**Background**

A shoe-care supplier wants a two-way shoe stretcher to sell to households and cobblers. It is a hand tool that widens and lengthens one men's flat shoe at a time, left or right, and presses the leather out over single sore spots. It stays in the shoe for up to 48 hours.

**Goals**

- Serve men's sizes EU 40 to 44, which are 267 to 293 mm long inside.
- Slide closed into a shoe 85 mm wide inside at the ball, and open to 90 mm there at every length in the range.
- Let the user set width and length separately, by hand and without tools, while the stretcher is in the shoe.
- Work against 200 N from the upper on each side, centred 65 mm behind the toe, and 100 N from the back of the shoe, 30 mm above the insole. Neither control should then need more than 1 N·m.
- Hold both settings for 48 hours unattended.
- Raise the leather by at least 5 mm over a sore spot, with a choice of at least six places on each side.

**Constraints**

- Volume is 30,000 a year, in one size. Works cost should stay under 7 euros.
- Mass is at most 0.7 kg.
- Closed, the stretcher must lie lengthwise in the supplier's existing carton, which is 350 mm long inside.
- Shoes are often damped with stretching spray. The tool must not rust where it is wet, or stain the leather.
- A strong hand can put 3 N·m on a control that has reached the end of its travel. Nothing may break.
- The maker produces household goods. Its milling machines have three axes, and assembly is done by hand at a bench with simple jigs.

## Design

The brief asks for two movements in one shoe. Width needs force near the ball, length needs force at the heel, and both must be worked from behind the shoe's back. The carton limits how much tool can stand behind the heel, so every millimetre along the tool counts.

**Opening the toe without losing length**

I split a toe form lengthwise and spread it with a wedge on a screw. The halves could stay parallel on guide pins. But the upper's 200 N acts 110 mm ahead of the rear and the wedge bears 87 mm ahead, so the pins would have to resist 200 N × 23 mm = 4.6 N·m on each half. They would also need accurate bores. A hinge at the rear takes this with one bought part, so the gap becomes a V. The wedge then presses each half with 200 × 110 / 87 = 253 N, and 53 N of pull is left for the hinge, besides some twist, as upper and wedge push at different heights.

The form is 176 mm long and about 83 mm wide at the ball when shut. Its two halves mirror each other, so it suits either shoe. Each half swings 3.6°, which adds 2 × 93.5 mm × sin 3.6° = 11.7 mm at the ball and gives about 94 mm.

The wedge has to push each half out by 5.5 mm where it bears. With 20° included that takes 5.5 / tan 10° = 31 mm of stroke. The handle moves forward with the rod and limits how far back the heel can go, so stroke comes off the greatest length. I make the wedge 32° included. The same sum then gives 19 mm, and 17.5 mm, or 14 turns, is enough because the swinging ramps also come back toward the wedge. The greatest length at full spread is then 286 mm. The slimmer wedge would need about 7 mm more stroke to open the ball to 90 mm, and would leave about 284 mm at the height where the shoe pushes, too short for EU 43.

The steeper wedge needs more thrust. With friction of 0.3 on waxed ramps it is 2 × 253 × tan(18° + 17°) = 354 N, which the handle can supply.

The ramps turn with the halves, from 18° to 14.4° off the middle plane. I crown the wedge's flanks to a 280 mm radius, so that contact moves along the flank and does not end on a corner. The wedge is die-cast zinc, because its crowned flanks and pockets then come out of the mould.

**One rod for both settings**

The rod screws through a pivot nut held between the halves. The nut has a 6 mm trunnion at each side, in a 6.9 mm cross hole. A swinging half moves its hole about 0.8 mm along the rod at the trunnion's outer bearing edge, so the fit must be this loose. Two small springs on the trunnions press the halves inward onto the wedge when it retreats.

For length, a heel block presses on the back of the shoe. The block cannot turn in the shoe, so a separate nut has to drive it. A plain nut in front of the block would be out of reach, between block and toe form. I give that nut a sleeve that passes through the block to a knurled wheel behind it. Both nuts share one thread, which saves a second screw. If the wheel is held while the handle turns, the length stays as set until the handle comes up to the wheel.

The rod rises 12.5° toward the rear. Level at 42.5 mm, it would put the 33 mm wheel's rim only 26 mm above the sole, down inside the shoe.

The shoe pushes on the block below the rod and bends it. With the wheel run right back, the thread in front of the collar is 66 mm above the sole, 36 mm above the push. That is 100 N × 36 mm = 3.6 N·m. An M8 core has a section modulus of 26.5 mm³, so the stress is 136 MPa. M6 has 10.7 mm³ and would see about 340 MPa, above the roughly 200 MPa yield of annealed 304. So the thread is M8 × 1.25. Its lead angle is 3.2°, against a friction angle near 10°, and it holds by itself.

The wheel's rear face has a recess 8 mm deep that takes the front of the handle's hub. Without it, the tool would reach only about 283 mm at 90 mm width where the shoe pushes, too short for EU 43.

The hub stands only 15.5 mm out in front of the handle's bar, which lets the wheel run further back. With a hub 9 mm longer, the tool would reach about 282 mm there, which fills EU 42 but not EU 43. A rod 9 mm longer would also cure that, but would leave the closed tool no room in the carton.

**What it is made of**

The toe form fills about 0.4 litre. In solid aluminium that is 1.1 kg, well over the limit. Hollow polypropylene would be light, but it creeps under a load held for 48 hours, and it needs two large moulds with a boss at every hole. Beech weighs about 0.3 kg, takes screws and plug holes anywhere, and suits three-axis routing if nothing is undercut from the side. The pockets in the split face get 3 mm corners for the cutter. Halves and heel block are varnished against the spray.

The rod is 304 wire with a rolled thread. Both nuts and the wheel are plated free-cutting steel, which is cheap to turn and does not gall on the stainless rod as stainless nuts could. The handle is polypropylene moulded over the rod's knurled end.

For sore spots, each half has eight 6 mm holes, and three hollow polypropylene plugs are supplied: one round, one oval and one long. Their domes stand 6, 6.5 and 7.5 mm high. Their thin oval stems spring into the holes.

I buy the 30 × 30 mm butt hinge, the screws and the washers, including a nylon one between collar and heel block.

**Putting it together**

The handle is moulded on first, so everything else that the rod carries goes on from the tip. That is why the tip is turned smaller than the thread's root.

1. Put the nylon washer and the waxed heel block on the collar's sleeve, and press on the wheel.
2. Screw this unit onto the rod, then the pivot nut.
3. Add thrust washer, wedge and tip washer, and rivet the tenon.
4. Wax the grooves, close the halves over trunnions and wedge, and screw on the hinge.
5. Fit springs, washers and their screws through the cross holes.
6. Run both controls through their travel, and push in the plugs.

**Check against the brief**

- **Sizes EU 40 to 44 at 90 mm width: missed for EU 44.** With the toe shut the tool reaches 303 mm, but only high on the heel block. At 30 mm above the insole, where the shoe pushes, it reaches 301 mm. Opening the ball to 90 mm takes nearly 10 mm of that, and 301 − 10 = 291 mm is left, which fills EU 43 but not the 293 mm of EU 44. The block's lower half must become thicker by these 2 mm and the tolerances, which isn't in the model yet. At full spread the tool reaches 286 mm at most. With the wheel run right back, only about 7.5 mm is left between wheel and bar, and the grip has to be tried by hand.
- **Entry at 85 mm and opening to 90 mm: met**, at about 83 and 94 mm.
- **Separate setting by hand: missed where the shoe's back comes up to the wheel's rim.** Over a lower back it is met, within the handle-to-wheel limit above. The rod must rise more steeply, until the rim clears the highest back that the supplier names for an EU 40 shoe; reach, bending stress and the wood left below the wedge's groove then have to be worked out again. The model doesn't have this change yet: it still shows the rod at 12.5°.
- **Control torque: to be tested.** For the handle I get 354 N × (3.6 mm × tan 13° + 0.15 × 3.8 mm) = 0.5 N·m. The wheel should need about 0.7 N·m with a waxed bore.
- **Holding for 48 hours: to be tested.** The thread locks, but wood and leather settle.
- **Sore spots: met**, with eight places a side and at least 6 mm of height. The long plug overhangs at the hole nearest the toe.
- **Mass: met**, at about 0.6 kg.
- **Carton: met**, at about 342 mm closed.
- **Damp: to be tested.** Varnish, plating and stainless steel are there for it.
- **3 N·m at a stop: to be tested.** It gives about 2,100 N of thrust, or 1,050 N / (6 × 6 mm) = 29 MPa in the wood behind each trunnion.
- **Cost: not costed.** The shared thread, the bought hinge and the plated free-cutting steel serve it, but the works cost at 30,000 a year has still to be added up against the 7 euros.

Three weak spots remain. Forcing the handle in a shoe that does not give, from about 1.5 N·m, is likely to dent the ramps and strain the hinge. Before release the handle needs a clutch that slips between 1 and 1.5 N·m, or the ramps need a hard facing and the hinge stronger leaves; the model has neither. In an EU 40 shoe the wheel's rim passes only about 53 mm above the sole, so a higher shoe back meets it. And the plugs' grip depends on the hole: I expect 15 to 20 N at 6.00 mm but only 5 to 7 N at 6.05 mm, and less as the plastic relaxes. The stems must be made more oval, until they grip in the largest hole that the drill leaves.

design.py (build123d, millimetres) builds the pieces and their assembly, and ends with product, the parts list, where each made piece names the folder of its shop programs. Its other words: bodies: what moves as one, the first standing still; joins: how the copies of a body hold; joints: a tree, each at 0 in the pose drawn; holds_by: the pair that keeps a setting, or hand, or load; lifted: off the floor for this move; stops: copies that meet at the end of a range; followers: pushed along until they touch; springs: their two ends; order: each copy with the way it comes from, and how far; show: about six seconds of the product at work; set: formed after fitting; beside: lies by the product; pushed: stays until it is moved on; yearly: how many are made in a year; spec: the ratings, loads, sizes and flows of such a product.

FILE: design.py
"""Two-way shoe stretcher: a split beech toe form spread by a screw and wedge, and a heel block run back by a wheel."""
from functools import cache
from math import atan2, cos, degrees, radians, sin, tan

from build123d import *


# Rod, M8 x 1.25 to ISO 261. Places along it count from the pivot nut toward the handle.
THREAD, PITCH, SHANK_D = 8, 1.25, 7.2
SLOPE, NUT_X, NUT_Z = 12.5, -24, 42.5
THREAD_L, ROD_L = 179.5, 230.5  # from the shoulder that pushes the wedge
ROD_KNURL = 20  # keys the handle; rolled, and drawn plain
TIP_D, TIP_PLAY = 5, 0.3  # the turned journal, and the wedge's end play on it
TENON_D, RIVET_D, RIVET_H, RIVET_EDGE, RIVET_TAIL = 4, 6, 1.4, 0.7, 3  # riveted over a washer, against the journal's end

# Toe form. Rows: distance from the rear face, half width, sole, top, widest line, fullness above and below it.
TOE_ROWS = [(0, 21, 2, 59.5, 23, 2.4, 3.4), (12, 25.5, 0.5, 61.5, 22.5, 2.3, 3.6), (27, 29, 0, 60.5, 21, 2.2, 3.7),
            (45, 33, 0, 56.5, 19, 2.1, 3.6), (65, 37.5, 0, 51, 17, 2, 3.5), (85, 41, 1, 45, 15.5, 2, 3.4),
            (105, 41, 4, 40.5, 15.5, 2, 3.3), (125, 37, 7, 38, 16.5, 2, 2.9), (145, 29.5, 11, 37.5, 19, 2, 2.6),
            (159, 21.5, 15, 36.5, 22, 2, 2.4), (169, 13, 18.5, 33.5, 24.5, 2, 2.2), (174, 6.5, 22, 30, 25.5, 2, 2),
            (176, 2, 24.5, 27, 25.5, 2, 2)]
TOE_EDGE, SPLIT = 4, 0.5  # the rear edge's radius, and half the gap when shut
# Plug holes: distance from the rear face, and angle up from the side about a line at PLUG_CENTRE_Z.
PLUG_HOLES = [(95, 52), (117, 52), (139, 50), (97, 11), (129.5, 13), (152.5, 24), (80, -2), (113, 0)]
PLUG_CENTRE_Z, PLUG_HOLE_D, CROSS_D = 20, 6, 10.5
PLUG_HOLE_DEPTH, SPRING_SEAT, TRUNNION_HOLE = 8, 12.5, 6.9
CROSS_SHIFT = 0.4  # the cross hole is concentric with its trunnion at mid swing
CHANNEL_L, CHANNEL_AT, CHANNEL_W, NUT_ROOM, POCKET_R = 80, -8, 11, 16, 3  # pockets in the split face
KNUCKLE_ROOM, KNUCKLE_ROOM_Z = 40, 26
GROOVE_L, GROOVE_PLAY, GROOVE_DEPTH, RAMP = 41.9, 0.4, 15.3, 18  # the wedge's waxed groove, whose ends stop it

# Pivot nut and closing springs
NUT_D, NUT_W, TRUNNION_D, TRUNNION_ROOT, TRUNNION_END, SCREW_HOLE_DEPTH = 14, 12, 6, 0.5, 19.5, 8.5
SPRING_D, SPRING_WIRE, SPRING_L, SPRING_FREE, SPRING_COILS = 9, 1, 6.3, 9, 2

# Wedge. It bears close behind the ball, which spares the hinge. Its flanks are crowned, as the ramps turn with the halves
WEDGE_L, WEDGE_W, WEDGE_T, WEDGE_WIDEST, NOSE_W = 24, 30, 14, 5, 19
CROWN_R, WEDGE_EDGE, WEDGE_BORE, DRAFT = 280, 0.8, 5.2, 1
WEDGE_POCKET = [(0, 8.5, 6.5, 6.5), (19, 7, 2.5, 5)]  # mouth and floor: depth, place, width and height
WEDGE_SHUT, WEDGE_TRAVEL, FULL_OPEN = -43, 17.5, 3.6  # its travel swings each half by FULL_OPEN degrees
ADVANCE, OPEN = 5 * PITCH, 1.4  # as set: the rod's advance from shut, and the angle by which it has swung each half

# Heel block. Rows: height from the rod, half width, thickness.
HEEL_ROWS = [(-60.5, 23, 19), (-45, 25.5, 24.5), (-22, 22.5, 30.5), (0, 19, 34.5), (17, 17.5, 35), (33.5, 16, 34)]
HEEL_AT, HEEL_LEAN, HEEL_WIDEST, HEEL_FULLNESS, HEEL_TOP_EDGE, HEEL_FOOT_EDGE = 76, 4, 9, (3, 3.6), 2, 5
HEEL_BORE, SPOT_D, FRONT_SPOT, REAR_SPOT, HEEL_PLAY = 12.5, 21, 1.6, 32.5, 0.6  # waxed bore and spot faces

# Collar and wheel. The collar is the nut, and the wheel is pressed on its sleeve, which clears the rod.
WHEEL_D, WHEEL_W, COLLAR_D, COLLAR_L, EDGE = 33, 10, 21, 10.5, 0.5
KNURL_TEETH, KNURL_ANGLE, KNURL_FLANK = 60, 30, 0.6
SLEEVE_D, SLEEVE_BORE, COLLAR_THREAD_L, BOSS_D, BOSS_L, WHEEL_HOLE = 12, 8.2, 12, 18, 5.5, 8.5
SEAT_L, SEAT_GRIP, SEAT_LEAD = 6, 0.015, 0.3  # the wheel's press seat, before plating; the sleeve's straight knurl in it is drawn plain
RECESS_D, RECESS_DEPTH = 16, 8  # takes the handle's hub when the wheel is run right back
HEEL_FORWARD = 37.9  # travel until the collar meets the toe form

# Handle. Rows: distance from the rod, half width, front, back.
BAR_ROWS = [(0, 8, 15.5, 32), (6, 7.5, 16.5, 31.5), (15, 6, 19.5, 30.5), (25, 4, 22.5, 29)]
BAR_WIDEST, BAR_FULLNESS, BAR_EDGE = 25.5, 4, 1.5
HANDLE_AT, HANDLE_TURN, HUB_D, HUB_ROOT_D, HUB_L, HUB_EDGE, NOTCH_R, NOTCH_DEPTH = 154, -44, 14.8, 15.5, 21, 1, 5, 2.5
HANDLE_POCKETS = [(8.5, 8.5, 5.5, 20), (17, 6, 6.5, 23)]  # cored from behind: place, width, length and floor

ROUND_PLUG, OVAL_PLUG, LONG_PLUG = (16.5, 16.5, 6), (24.5, 15.5, 6.5), (36, 15.5, 7.5)
ROUND_IN, OVAL_IN, OVAL_TURN, SPARE_AT, SPARE_TURN = 4, 3, 12, (-135.5, -77.5), -16
PLUG_WALL, PLUG_SKIRT, SADDLE_R, ROUND_LIFT, OVAL_LIFT = 1.6, 1.5, 28, 0.3, 0.1  # the rim is arched, so that it seats on the wood
# The stem is a thin oval tube, which the hole springs round
STEM_OVAL, STEM_WALL, STEM_DRAFT = (6.1, 5.9), 0.75, 0.12
STEM_ROWS = [(-7.5, -0.3), (-6.5, -0.04), (-3, 0), (0, 0)]  # height, and offset from the oval

# Bought parts: a 30 x 30 x 1.5 butt hinge under the rod on the rear face, and fasteners
HINGE_Z, HINGE_L, LEAF_W, LEAF_T, LEAF_HOLE, KNUCKLES, KNUCKLE_D, HINGE_PIN, HINGE_PLAY = 23, 30, 15, 1.5, 3.7, 5, 6, 3, 0.1
HINGE_SCREWS, PILOT_D, PILOT_DEPTH = [(10.5, -10), (10.5, 10)], 2.5, 25
PAN_SCREW = (3.5, 25, 6.6, 2.9, 1.2)  # ISO 7049
SCREW_D, SCREW_L, BUTTON_HEAD = 3, 6, (5.7, 1.65, 1.3)  # ISO 7380
# Washers: outside, bore and thickness
SPRING_WASHER, HEEL_WASHER = (9, 3.2, 0.8), (20, 13, 2)  # ISO 7093 M3, and ISO 7092 M12 in nylon
THRUST_WASHER, TIP_WASHER = (10, 5.3, 1), (9, 4.3, 0.8)  # ISO 7089 M5 and M4

ROD_WAY = Vector(cos(radians(SLOPE)), 0, sin(radians(SLOPE)))
ROD = Plane((NUT_X, 0, NUT_Z), x_dir=(0, 1, 0), z_dir=ROD_WAY)
INNER = Plane(ROD.origin, x_dir=-ROD_WAY, z_dir=(0, 1, 0))  # the split: x toward the toe, z into the right half
CROSS = Pos(-CROSS_SHIFT, 0) * INNER.location
HINGE_X = LEAF_T - KNUCKLE_D / 2
GROOVE_W, GROOVE_END = WEDGE_T + 2 * GROOVE_PLAY, GROOVE_L - WEDGE_SHUT
NUT_DEPTH = NUT_W / 2 + SPLIT
JOURNAL_L = THRUST_WASHER[2] + WEDGE_L + TIP_PLAY
TIP_L = JOURNAL_L + TIP_WASHER[2]
STEM_L, STEM_LEAD = (-size for size in STEM_ROWS[0])
WEDGE_AT = WEDGE_SHUT - ADVANCE
SHOULDER_AT = WEDGE_AT + THRUST_WASHER[2]
HEEL_WASHER_AT = HEEL_AT + FRONT_SPOT - HEEL_WASHER[2]
COLLAR_AT, WHEEL_AT = HEEL_WASHER_AT - HEEL_PLAY, HEEL_AT + REAR_SPOT + HEEL_PLAY
SLEEVE_L, WHEEL_L = WHEEL_AT + SEAT_L - COLLAR_AT, BOSS_L + WHEEL_W
HEEL_BACK = HANDLE_AT + RECESS_DEPTH - WHEEL_AT - WHEEL_L  # travel until the wheel meets the handle
UP, DOWN = (Align.CENTER, Align.CENTER, Align.MIN), (Align.CENTER, Align.CENTER, Align.MAX)


def section(half, low, high, mid, above, below):
    """A smooth outline, widest at mid. Fullness 2 is an ellipse, 5 nearly square."""
    points = []
    for angle in range(0, 360, 3):
        across, up = sin(radians(angle)), -cos(radians(angle))
        n, rise = (above, high - mid) if up > 0 else (below, mid - low)
        r = (abs(across) ** n + abs(up) ** n) ** (-1 / n)
        points.append((half * r * across, mid + rise * r * up))
    outline = Edge.make_spline(points, periodic=True)
    return Face(Wire(Edge.make_spline([outline @ (k / 24) for k in range(24)], periodic=True, parameters=list(range(25)))))


@cache
def toe_form():
    """The outside of the right half."""
    with BuildPart() as form:
        loft([Plane.YZ.offset(-at) * section(*row) for at, *row in TOE_ROWS])
        fillet(form.faces().sort_by(Axis.X)[-1].edges(), TOE_EDGE)
        split(bisect_by=Plane.ZX.offset(SPLIT))
    return form.part


@cache
def plug_seats(side):
    """The mouth of each plug hole, square to the wood. side: 1 right, -1 left."""
    seats, skin = [], toe_form().faces().sort_by(SortBy.AREA)[-1]
    for at, angle in PLUG_HOLES:
        ray = Axis((-at, 0, PLUG_CENTRE_Z), (0, cos(radians(angle)), sin(radians(angle))))
        p, n = skin.find_intersection_points(ray)[0]
        normal = Vector(n.X, side * n.Y, n.Z)
        seats.append(Plane((p.X, side * p.Y, p.Z), x_dir=Vector(1, 0, 0) - normal * n.X, z_dir=normal).location)
    return seats


@cache
def make_right_half():
    with BuildPart() as groove:
        with BuildSketch(INNER):
            with Locations((GROOVE_END - GROOVE_L / 2, 0)):
                RectangleRounded(GROOVE_L, GROOVE_W, POCKET_R)
        extrude(amount=GROOVE_DEPTH)
        nose = INNER.location * Pos(WEDGE_L - WEDGE_SHUT, 0, NOSE_W / 2)  # the ramp touches the wedge's nose when shut
        split(bisect_by=Plane(nose * Rot(0, RAMP, 0)), keep=Keep.BOTTOM)
    with BuildPart() as half:
        add(toe_form())
        with BuildSketch(INNER):  # rod channel
            with Locations((-CHANNEL_AT, 0)):
                RectangleRounded(CHANNEL_L, CHANNEL_W, POCKET_R)
        extrude(amount=CHANNEL_W / 2, mode=Mode.SUBTRACT)
        with BuildSketch(INNER):  # pocket for the pivot nut
            RectangleRounded(NUT_ROOM, NUT_ROOM, POCKET_R)
        extrude(amount=NUT_DEPTH, mode=Mode.SUBTRACT)
        with BuildSketch(Plane.ZX):  # room for the hinge's knuckle
            with Locations((KNUCKLE_ROOM_Z, 0)):
                RectangleRounded(KNUCKLE_ROOM, 2 * KNUCKLE_D, POCKET_R)
        extrude(amount=KNUCKLE_D / 2 + SPLIT, mode=Mode.SUBTRACT)
        add(groove.part, mode=Mode.SUBTRACT)
        with Locations(CROSS):
            Cylinder(TRUNNION_HOLE / 2, SPRING_SEAT, align=UP, mode=Mode.SUBTRACT)
        with Locations(CROSS * Pos(0, 0, SPRING_SEAT)):
            Cylinder(CROSS_D / 2, TRUNNION_END, align=UP, mode=Mode.SUBTRACT)
        with Locations(*[Plane.YZ * Pos(y, HINGE_Z + z) for y, z in HINGE_SCREWS]):
            Hole(PILOT_D / 2, PILOT_DEPTH)
        with Locations(*plug_seats(1)):
            Hole(PLUG_HOLE_D / 2, PLUG_HOLE_DEPTH)
    return half.part


def make_left_half():
    return mirror(make_right_half(), Plane.XZ)


@cache
def heel_form():
    """z runs along the rod from the front face, and y is up. The block leans back on the rod."""
    with BuildPart() as form:
        loft([Plane.XZ.offset(-at) * section(half, 0, thick, HEEL_WIDEST, *HEEL_FULLNESS) for at, half, thick in HEEL_ROWS])
        fillet(form.faces().sort_by(Axis.Y)[-1].edges(), HEEL_TOP_EDGE)
        fillet(form.faces().sort_by(Axis.Y)[0].edges(), HEEL_FOOT_EDGE)
    return Pos(0, 0, COLLAR_D / 2 * tan(radians(HEEL_LEAN))) * Rot(HEEL_LEAN, 0, 0) * form.part


def make_heel_block():
    with BuildPart() as block:
        add(heel_form())
        with Locations((0, 0, FRONT_SPOT)):  # spot face for the washer that the collar pushes
            Cylinder(SPOT_D / 2, COLLAR_L, align=DOWN, mode=Mode.SUBTRACT)
        with Locations((0, 0, REAR_SPOT)):  # spot face for the wheel's boss
            Cylinder(SPOT_D / 2, WHEEL_L, align=UP, mode=Mode.SUBTRACT)
            Hole(HEEL_BORE / 2)
    return block.part


def rod_blank(tail=RIVET_TAIL):
    """The rod before it is riveted. The origin is the shoulder that pushes the wedge."""
    with BuildPart() as rod:
        Cylinder(THREAD / 2, THREAD_L, align=UP)
        chamfer(rod.edges().filter_by(GeomType.CIRCLE), (THREAD - SHANK_D) / 2)
        Cylinder(SHANK_D / 2, ROD_L, align=UP)
        Cylinder(TIP_D / 2, JOURNAL_L, align=DOWN)
        Cylinder(TENON_D / 2, TIP_L + tail, align=DOWN)
    return rod.part


def make_rod():
    with BuildPart() as rod:
        add(rod_blank(tail=0))
        with Locations((0, 0, -TIP_L)):
            Cylinder(RIVET_D / 2, RIVET_H, align=DOWN)
        fillet(rod.faces().sort_by(Axis.Z)[0].edges(), RIVET_EDGE)
    return rod.part


def handle_pockets():
    with BuildPart() as pockets:
        for at, width, length, floor in HANDLE_POCKETS:
            with BuildSketch(Plane.XY.offset(floor)):
                with Locations((0, at), (0, -at)):
                    RectangleRounded(width, length, BAR_EDGE)
            extrude(amount=HUB_D, taper=-DRAFT)
    return pockets.part


def handle_moulding():
    """The origin is the hub's end."""
    rows = [(-at, *row) for at, *row in BAR_ROWS[:0:-1]] + BAR_ROWS
    with BuildPart() as handle:
        loft([Plane.XZ.offset(at) * section(*row, BAR_WIDEST, BAR_FULLNESS, BAR_FULLNESS) for at, *row in rows])
        fillet([face.edge() for face in handle.faces().filter_by(Axis.Y)], BAR_EDGE)
        Cone(HUB_D / 2, HUB_ROOT_D / 2, HUB_L, align=UP)
        fillet(handle.edges(Select.NEW), HUB_EDGE)
        fillet(handle.faces().sort_by(Axis.Z)[0].edges(), HUB_EDGE)
        with BuildSketch(Plane.YZ), Locations((0, NOTCH_DEPTH - NOTCH_R)):
            Circle(NOTCH_R)
        extrude(amount=HUB_D, both=True, taper=-DRAFT, mode=Mode.SUBTRACT)
        add(handle_pockets(), mode=Mode.SUBTRACT)
    return handle.part


def make_handle():
    with BuildPart() as handle:
        add(handle_moulding())
        Cylinder(SHANK_D / 2, SHOULDER_AT + ROD_L - HANDLE_AT, align=UP, mode=Mode.SUBTRACT)
    return handle.part


def make_wheel():
    """The origin is the boss's face."""
    with BuildPart() as wheel:
        with Locations((0, 0, WHEEL_L)):
            Cylinder(WHEEL_D / 2, WHEEL_W, align=DOWN)
        chamfer(wheel.edges().filter_by(GeomType.CIRCLE), EDGE)
        for hand in (1, -1):  # diamond knurl
            with Locations((0, 0, WHEEL_L - WHEEL_W / 2)), PolarLocations(WHEEL_D / 2, KNURL_TEETH):
                with Locations(Rot(hand * KNURL_ANGLE, 0, 45)):
                    Box(KNURL_FLANK, KNURL_FLANK, 2 * WHEEL_W, mode=Mode.SUBTRACT)
        Cylinder(BOSS_D / 2, BOSS_L, align=UP)
        with Locations((0, 0, WHEEL_L)):
            CounterBoreHole(WHEEL_HOLE / 2, RECESS_D / 2, RECESS_DEPTH)
        with Locations(-Plane.XY):
            CounterSinkHole(SLEEVE_D / 2, SLEEVE_D / 2 + SEAT_LEAD, SEAT_L, 90)
    return wheel.part


def make_collar():
    """The origin is the face that pushes the heel block."""
    with BuildPart() as collar:
        Cylinder(COLLAR_D / 2, COLLAR_L, align=DOWN)
        chamfer(collar.edges().filter_by(GeomType.CIRCLE), EDGE)
        Cylinder((SLEEVE_D + SEAT_GRIP) / 2, SLEEVE_L, align=UP)
        chamfer(collar.faces().sort_by(Axis.Z)[-1].edges(), EDGE)
        with Locations((0, 0, SLEEVE_L)):
            CounterBoreHole(THREAD / 2, SLEEVE_BORE / 2, SLEEVE_L + COLLAR_L - COLLAR_THREAD_L)
    return collar.part


def make_pivot_nut():
    with BuildPart() as nut:
        Cylinder(NUT_D / 2, NUT_W, rotation=(0, 90, 0))
        chamfer(nut.edges().filter_by(GeomType.CIRCLE), EDGE)
        Cylinder(TRUNNION_D / 2, 2 * TRUNNION_END, rotation=(0, 90, 0))
        fillet(nut.edges(Select.NEW), TRUNNION_ROOT)
        Hole(THREAD / 2)
        with Locations(*[Rot(0, turn, 0) * Pos(0, 0, TRUNNION_END) for turn in (90, -90)]):
            Cylinder(SCREW_D / 2, SCREW_HOLE_DEPTH, align=DOWN, mode=Mode.SUBTRACT)
    return nut.part


def wedge_casting():
    """The origin is the rear face."""
    with BuildPart() as wedge:
        with BuildSketch(Plane.XZ):
            with BuildLine():
                Polyline((0, 0), (WEDGE_W / 2 - WEDGE_EDGE / 2, 0), (WEDGE_W / 2, -WEDGE_WIDEST))
                RadiusArc((WEDGE_W / 2, -WEDGE_WIDEST), (NOSE_W / 2, -WEDGE_L), CROWN_R)
                Line((NOSE_W / 2, -WEDGE_L), (0, -WEDGE_L))
                mirror(about=Plane.YZ)
            make_face()
        extrude(amount=WEDGE_T, both=True)
        with BuildSketch(Plane.YZ), Locations((0, -WEDGE_WIDEST)):  # draft toward both ends
            for turn in (0, 180):
                Trapezoid(WEDGE_T, WEDGE_L, 90 - DRAFT, rotation=turn, align=(Align.CENTER, Align.MIN))
        extrude(amount=WEDGE_W, both=True, mode=Mode.INTERSECT)
        fillet(wedge.edges().filter_by(Plane.XY, reverse=True), WEDGE_EDGE)
        with BuildSketch(Plane.YZ):  # the ends are rounded like the groove's
            RectangleRounded(WEDGE_T + GROOVE_PLAY, WEDGE_L, POCKET_R, align=(Align.CENTER, Align.MAX))
        extrude(amount=WEDGE_W, both=True, mode=Mode.INTERSECT)
        for side in (1, -1):
            for depth, at, width, height in WEDGE_POCKET:
                with BuildSketch(Plane.XY.offset(-depth)), Locations((side * at, 0)):
                    RectangleRounded(width, height, WEDGE_EDGE)
            loft(mode=Mode.SUBTRACT)
    return wedge.part


def make_wedge():
    with BuildPart() as wedge:
        add(wedge_casting())
        Hole(WEDGE_BORE / 2)
    return wedge.part


def saddle():
    """The curve of the wood under a plug."""
    return Pos(0, 0, -SADDLE_R) * Cylinder(SADDLE_R, 4 * SADDLE_R, rotation=(0, 90, 0), mode=Mode.PRIVATE)


def oval(z, offset):
    """A section of a plug's stem."""
    return Face(Wire.make_ellipse(*(size / 2 + offset for size in STEM_OVAL), Plane.XY.offset(z)))


def make_plug(length, width, height):
    """A hollow dome on a tubular stem. The origin is the crest of the rim's arch."""
    ball, outside, ceiling = Solid.make_sphere(1, angle1=0), (length / 2, width / 2, height + PLUG_SKIRT), height - PLUG_WALL
    with BuildPart() as plug:
        with Locations((0, 0, -PLUG_SKIRT)):
            add(scale(ball, outside, mode=Mode.PRIVATE))
            add(scale(ball, tuple(size - PLUG_WALL for size in outside), mode=Mode.PRIVATE), mode=Mode.SUBTRACT)
        add(saddle(), mode=Mode.SUBTRACT)
        loft([oval(*row) for row in (*STEM_ROWS, (ceiling, STEM_DRAFT))], ruled=True)
        fillet(plug.edges(Select.NEW), PLUG_WALL / 4)
        loft([oval(-STEM_L, -STEM_WALL), oval(ceiling, -STEM_WALL - STEM_DRAFT)], mode=Mode.SUBTRACT)
    return plug.part


def make_spring():
    with BuildPart() as spring:
        Cylinder(SPRING_D / 2, SPRING_L, align=UP)
        Cylinder(SPRING_D / 2 - SPRING_WIRE, SPRING_L, align=UP, mode=Mode.SUBTRACT)
    return spring.part


def make_hinge_leaf(side):
    """The right leaf has three knuckles and the pin, the left the two between them."""
    knuckle = HINGE_L / KNUCKLES
    with BuildPart() as leaf:
        with Locations((KNUCKLE_D / 2, side * LEAF_W / 2)):
            Box(LEAF_T, LEAF_W, HINGE_L, align=(Align.MAX, Align.CENTER, Align.CENTER))
        Cylinder(KNUCKLE_D / 2, HINGE_L)
        with Locations(*[(0, 0, k * knuckle) for k in ((-1, 1) if side > 0 else (-2, 0, 2))]):
            Box(2 * KNUCKLE_D, KNUCKLE_D + 4 * HINGE_PLAY, knuckle + HINGE_PLAY, mode=Mode.SUBTRACT)
        if side > 0:
            Cylinder(HINGE_PIN / 2, HINGE_L)
        else:
            Hole((HINGE_PIN + HINGE_PLAY) / 2)
        with Locations(*[Plane.YZ * Pos(side * y, z) for y, z in HINGE_SCREWS]):
            Hole(LEAF_HOLE / 2)
    return leaf.part


def make_screw(d, length, head_d, head_h, edge, drive):
    with BuildPart() as screw:
        Cylinder(head_d / 2, head_h, align=UP)
        fillet(screw.faces().sort_by(Axis.Z)[-1].edges(), edge)
        Cylinder(d / 2, length, align=DOWN)
        extrude(Pos(0, 0, head_h) * drive, -0.6 * head_h, mode=Mode.SUBTRACT)
    return screw.part


def make_washer(outside, bore, thickness):
    with BuildPart() as washer:
        Cylinder(outside / 2, thickness, align=UP)
        Hole(bore / 2)
    return washer.part


def on_rod(at):
    return ROD.location * Pos(0, 0, at)


def on_trunnion(side, at):
    return ROD.location * Rot(0, side * 90, 0) * Pos(0, 0, at)


def swung(side):
    return Pos(HINGE_X, 0) * Rot(0, 0, -side * OPEN) * Pos(-HINGE_X, 0)


RIM_Y = LONG_PLUG[1] / 2
RIM_Z = RIM_Y ** 2 / (2 * SADDLE_R)  # the arch's drop at the side
SPARE_LEAN = atan2(STEM_L - RIM_Z, RIM_Y - STEM_OVAL[1] / 2 + STEM_LEAD)
SPARE = Pos(*SPARE_AT, 0) * Rot(0, 0, SPARE_TURN) * Rot(degrees(SPARE_LEAN), 0, 0) * Pos(0, RIM_Y, RIM_Z)

ROUND_SEAT, OVAL_SEAT = (swung(-1) * plug_seats(-1)[k] * Pos(0, 0, lift) for k, lift in ((ROUND_IN, ROUND_LIFT), (OVAL_IN, OVAL_LIFT)))

if __name__ == "__main__":
    spring, washer = make_spring(), make_washer(*SPRING_WASHER)
    spring_screw = make_screw(SCREW_D, SCREW_L, *BUTTON_HEAD, RegularPolygon(1, 6, major_radius=False))
    hinge_screw = make_screw(*PAN_SCREW, Rectangle(3, 0.7) + Rectangle(0.7, 3))
    assembly = Compound(children=[
        swung(-1) * make_left_half(),  # Left half-1
        swung(1) * make_right_half(),  # Right half-1
        on_rod(0) * make_pivot_nut(),  # Pivot nut-1
        on_rod(SHOULDER_AT) * make_rod(),  # Rod-1
        on_rod(HANDLE_AT) * Rot(0, 0, HANDLE_TURN) * make_handle(),  # Handle-1
        on_rod(WEDGE_AT) * make_washer(*THRUST_WASHER),  # Thrust washer-1
        on_rod(WEDGE_AT) * make_wedge(),  # Wedge-1
        on_rod(SHOULDER_AT - TIP_L) * make_washer(*TIP_WASHER),  # Tip washer-1
        on_rod(HEEL_AT) * make_heel_block(),  # Heel block-1
        on_rod(HEEL_WASHER_AT) * make_washer(*HEEL_WASHER),  # Heel washer-1
        on_rod(WHEEL_AT) * make_wheel(),  # Wheel-1
        on_rod(COLLAR_AT) * make_collar(),  # Collar-1
        *[on_trunnion(side, TRUNNION_END - SPRING_L) * spring for side in (-1, 1)],  # Spring
        *[on_trunnion(side, TRUNNION_END) * washer for side in (-1, 1)],  # Washer
        *[on_trunnion(side, TRUNNION_END + SPRING_WASHER[2]) * spring_screw for side in (-1, 1)],  # Spring screw
        swung(-1) * Pos(HINGE_X, 0, HINGE_Z) * make_hinge_leaf(-1),  # Left hinge leaf-1
        swung(1) * Pos(HINGE_X, 0, HINGE_Z) * make_hinge_leaf(1),  # Right hinge leaf-1
        *[swung(side) * Pos(LEAF_T, side * y, HINGE_Z + z) * Rot(0, 90, 0) * hinge_screw for side in (-1, 1) for y, z in HINGE_SCREWS],  # Hinge screw
        ROUND_SEAT * make_plug(*ROUND_PLUG),  # Round plug-1
        OVAL_SEAT * Rot(0, 0, OVAL_TURN) * make_plug(*OVAL_PLUG),  # Oval plug-1
        SPARE * make_plug(*LONG_PLUG),  # Long plug-1
    ])

TURN = 360 / PITCH  # degrees for each millimetre along the rod
SHUT = -ADVANCE - TIP_PLAY  # the rod takes up the play at its tip before it draws the wedge back
BACK, FORWARD, NUT = tuple(ROD_WAY), tuple(-ROD_WAY), tuple(ROD.origin)
HINGE = "rolled butt hinge 30 x 30 x 1.5"
SHOE_SIDE, SHOE_LEVER, SHOE_HEEL = 200, 110, 100  # newtons on each half, its distance from the hinge, newtons on the heel block


def made(folder, material, finish):
    return {"folder": folder, "material": material, "finish": finish}


def m8(male, start, end):
    return {"threads": [{"male": male, "d": THREAD, "pitch": PITCH, "from": [0, 0, start], "to": [0, 0, end]}]}


def setting(rod, wheel, seconds):
    """Moves the rod forward and the wheel back by so many millimetres, while the shoe keeps the heel block upright."""
    return {"move": {"width": rod * TURN, "length": (rod + wheel) * TURN, "heel": -wheel * TURN}, "seconds": seconds}


product = {
    "name": "Two-way shoe stretcher",
    "yearly": 30000,
    "pieces": {
        "Left half": made("left_half", "beech", "varnished beech"),
        "Right half": made("right_half", "beech", "varnished beech"),
        "Heel block": made("heel_block", "beech", "varnished beech"),
        "Rod": made("rod", "stainless steel 304", "stainless steel") | m8(True, 0, THREAD_L) | {"set": True},
        "Handle": made("handle", "PP", "black plastic"),
        "Wheel": made("wheel", "free-cutting steel 11SMnPb30", "nickel"),
        "Collar": made("collar", "free-cutting steel 11SMnPb30", "nickel") | m8(False, -COLLAR_L, COLLAR_THREAD_L - COLLAR_L),
        "Pivot nut": made("pivot_nut", "free-cutting steel 11SMnPb30", "zinc steel") | m8(False, -NUT_D / 2, NUT_D / 2),
        "Wedge": made("wedge", "zinc", "zinc"),
        "Spring": made("spring", "stainless steel 304", "stainless steel"),
        "Round plug": made("round_plug", "PP", "black plastic"),
        "Oval plug": made("oval_plug", "PP", "black plastic"),
        "Long plug": made("long_plug", "PP", "black plastic"),
        "Thrust washer": {"bought": "ISO7089 M5"},
        "Tip washer": {"bought": "ISO7089 M4"},
        "Heel washer": {"bought": "nylon washer ISO 7092 for M12", "material": "PA6", "finish": "black plastic"},
        "Washer": {"bought": "large washer ISO 7093 for M3", "material": "steel", "finish": "zinc steel"},
        "Spring screw": {"bought": "ISO7380 M3x6", "finish": "zinc steel"},
        "Hinge screw": {"bought": "TAPPING 3.5x25"},
        "Left hinge leaf": {"bought": HINGE, "material": "steel", "finish": "zinc steel"},
        "Right hinge leaf": {"bought": HINGE, "material": "steel", "finish": "zinc steel"},
    },
    "bodies": {
        "nut": ["Pivot nut-1"],
        "left": ["Left half-1", "Left hinge leaf-1", "Hinge screw-1", "Hinge screw-2", "Round plug-1", "Oval plug-1"],
        "right": ["Right half-1", "Right hinge leaf-1", "Hinge screw-3", "Hinge screw-4"],
        "rod": ["Rod-1", "Handle-1", "Thrust washer-1", "Tip washer-1"],
        "wedge": ["Wedge-1"],
        "wheel": ["Wheel-1", "Collar-1"],
        "heel": ["Heel block-1", "Heel washer-1"],
    },
    "joins": [["Handle-1", "Rod-1", "overmould"], ["Collar-1", "Wheel-1", "press"], ["Rod-1", "Tip washer-1", "stake"],
              ["Round plug-1", "Left half-1", "press"], ["Oval plug-1", "Left half-1", "press"]],
    "joints": [
        {"name": "width", "type": "screw", "on": "nut", "moves": "rod", "at": NUT, "axis": FORWARD, "pitch": PITCH,
         "range": [SHUT * TURN, (WEDGE_TRAVEL - ADVANCE) * TURN], "lifted": True},
        {"name": "wedge", "type": "slide", "on": "nut", "moves": "wedge", "at": NUT, "axis": FORWARD, "range": [-ADVANCE, WEDGE_TRAVEL - ADVANCE]},
        # The butt hinge joins the halves to each other, and the nut floats between them on its trunnions and springs
        {"name": "left", "type": "hinge", "on": "nut", "moves": "left", "at": [HINGE_X, 0, HINGE_Z], "axis": [0, 0, 1], "range": [-OPEN, FULL_OPEN - OPEN]},
        {"name": "right", "type": "hinge", "on": "nut", "moves": "right", "at": [HINGE_X, 0, HINGE_Z], "axis": [0, 0, -1], "range": [-OPEN, FULL_OPEN - OPEN]},
        # The front stop moves with the width setting
        {"name": "length", "type": "screw", "on": "rod", "moves": "wheel", "at": NUT, "axis": BACK, "pitch": PITCH,
         "range": [-HEEL_FORWARD * TURN, HEEL_BACK * TURN], "lifted": True},
        # The block swings freely on the sleeve: the hand sets it upright, and the shoe keeps it so
        {"name": "heel", "type": "hinge", "on": "wheel", "moves": "heel", "at": tuple(on_rod(HEEL_AT).position), "axis": BACK, "holds_by": "hand", "lifted": True},
    ],
    "followers": [{"joint": "wedge", "between": ["Wedge-1", "Thrust washer-1", "Tip washer-1"], "pushed": True},
                  {"joint": "left", "between": ["Left half-1", "Wedge-1"], "toward": -1},
                  {"joint": "right", "between": ["Right half-1", "Wedge-1"], "toward": -1}],
    "springs": [{"copy": f"Spring-{k}", "from": [body, tuple(on_trunnion(side, TRUNNION_END - SPRING_L).position)],
                 "to": ["nut", tuple(on_trunnion(side, TRUNNION_END).position)]} for k, body, side in ((1, "left", -1), (2, "right", 1))],
    "beside": ["Long plug-1"],
    "order": [
        {"group": "heel", "steps": [{"put": ["Collar-1"]}, *[{"put": [f"{name}-1"], "from": BACK, "travel": 50} for name in ("Heel washer", "Heel block", "Wheel")]]},
        {"put": ["Rod-1"]},
        {"put": ["Handle-1"], "from": BACK, "travel": 40},  # moulded in place
        {"put": ["@heel"], "from": FORWARD, "travel": 220},  # screwed on, as is the nut
        {"put": ["Pivot nut-1"], "from": FORWARD, "travel": 95},
        *[{"put": [f"{name}-1"], "from": FORWARD, "travel": 35} for name in ("Thrust washer", "Wedge", "Tip washer")],  # then the tenon is riveted
        {"put": ["Left half-1"], "from": [0, -1, 0], "travel": 30},
        {"put": ["Right half-1"], "from": [0, 1, 0], "travel": 30},
        {"put": ["Left hinge leaf-1", "Right hinge leaf-1"], "from": [1, 0, 0], "travel": 10},
        *[{"put": [f"Hinge screw-{k}", f"Hinge screw-{k + 1}"], "from": tuple(swung(side).x_axis.direction), "travel": 28} for k, side in ((1, -1), (3, 1))],
        *[{"put": [f"{name}-{k}"], "from": [0, side, 0], "travel": 25} for k, side in ((1, -1), (2, 1)) for name in ("Spring", "Washer", "Spring screw")],
        {"put": ["Round plug-1"], "from": tuple(ROUND_SEAT.z_axis.direction), "travel": 15},
        {"put": ["Oval plug-1"], "from": tuple(OVAL_SEAT.z_axis.direction), "travel": 15},
        {"put": ["Long plug-1"], "from": [0, 0, 1], "travel": 20},
    ],
    "show": [setting(-ADVANCE, -20, 1.5), setting(-ADVANCE, 15, 2), setting(11, 15, 2.5)],
    "stops": [{"joint": "width", "at": SHUT * TURN, "between": ["Wedge-1", "Left half-1"]},
              {"joint": "width", "at": (WEDGE_TRAVEL - ADVANCE) * TURN, "between": ["Wedge-1", "Left half-1"]},
              {"joint": "length", "at": -HEEL_FORWARD * TURN, "between": ["Collar-1", "Left half-1"]},
              {"joint": "length", "at": HEEL_BACK * TURN, "between": ["Wheel-1", "Handle-1"]}],
    "spec": {"size": [335, None, None], "grams": 600,
             "work": [{"drive": "width", "by": "hand", "out": "left", "travel": 3.3, "newtons": SHOE_SIDE * SHOE_LEVER}],
             "loads": [{"joint": "left", "newtons": SHOE_SIDE}, {"joint": "right", "newtons": SHOE_SIDE},
                       {"on": "Heel block-1", "newtons": SHOE_HEEL, "way": [-1, 0, 0], "at": [83, 0, 30]},
                       {"joint": "width", "newton_metres": 3}]},  # a hand's full torque against a stop
}
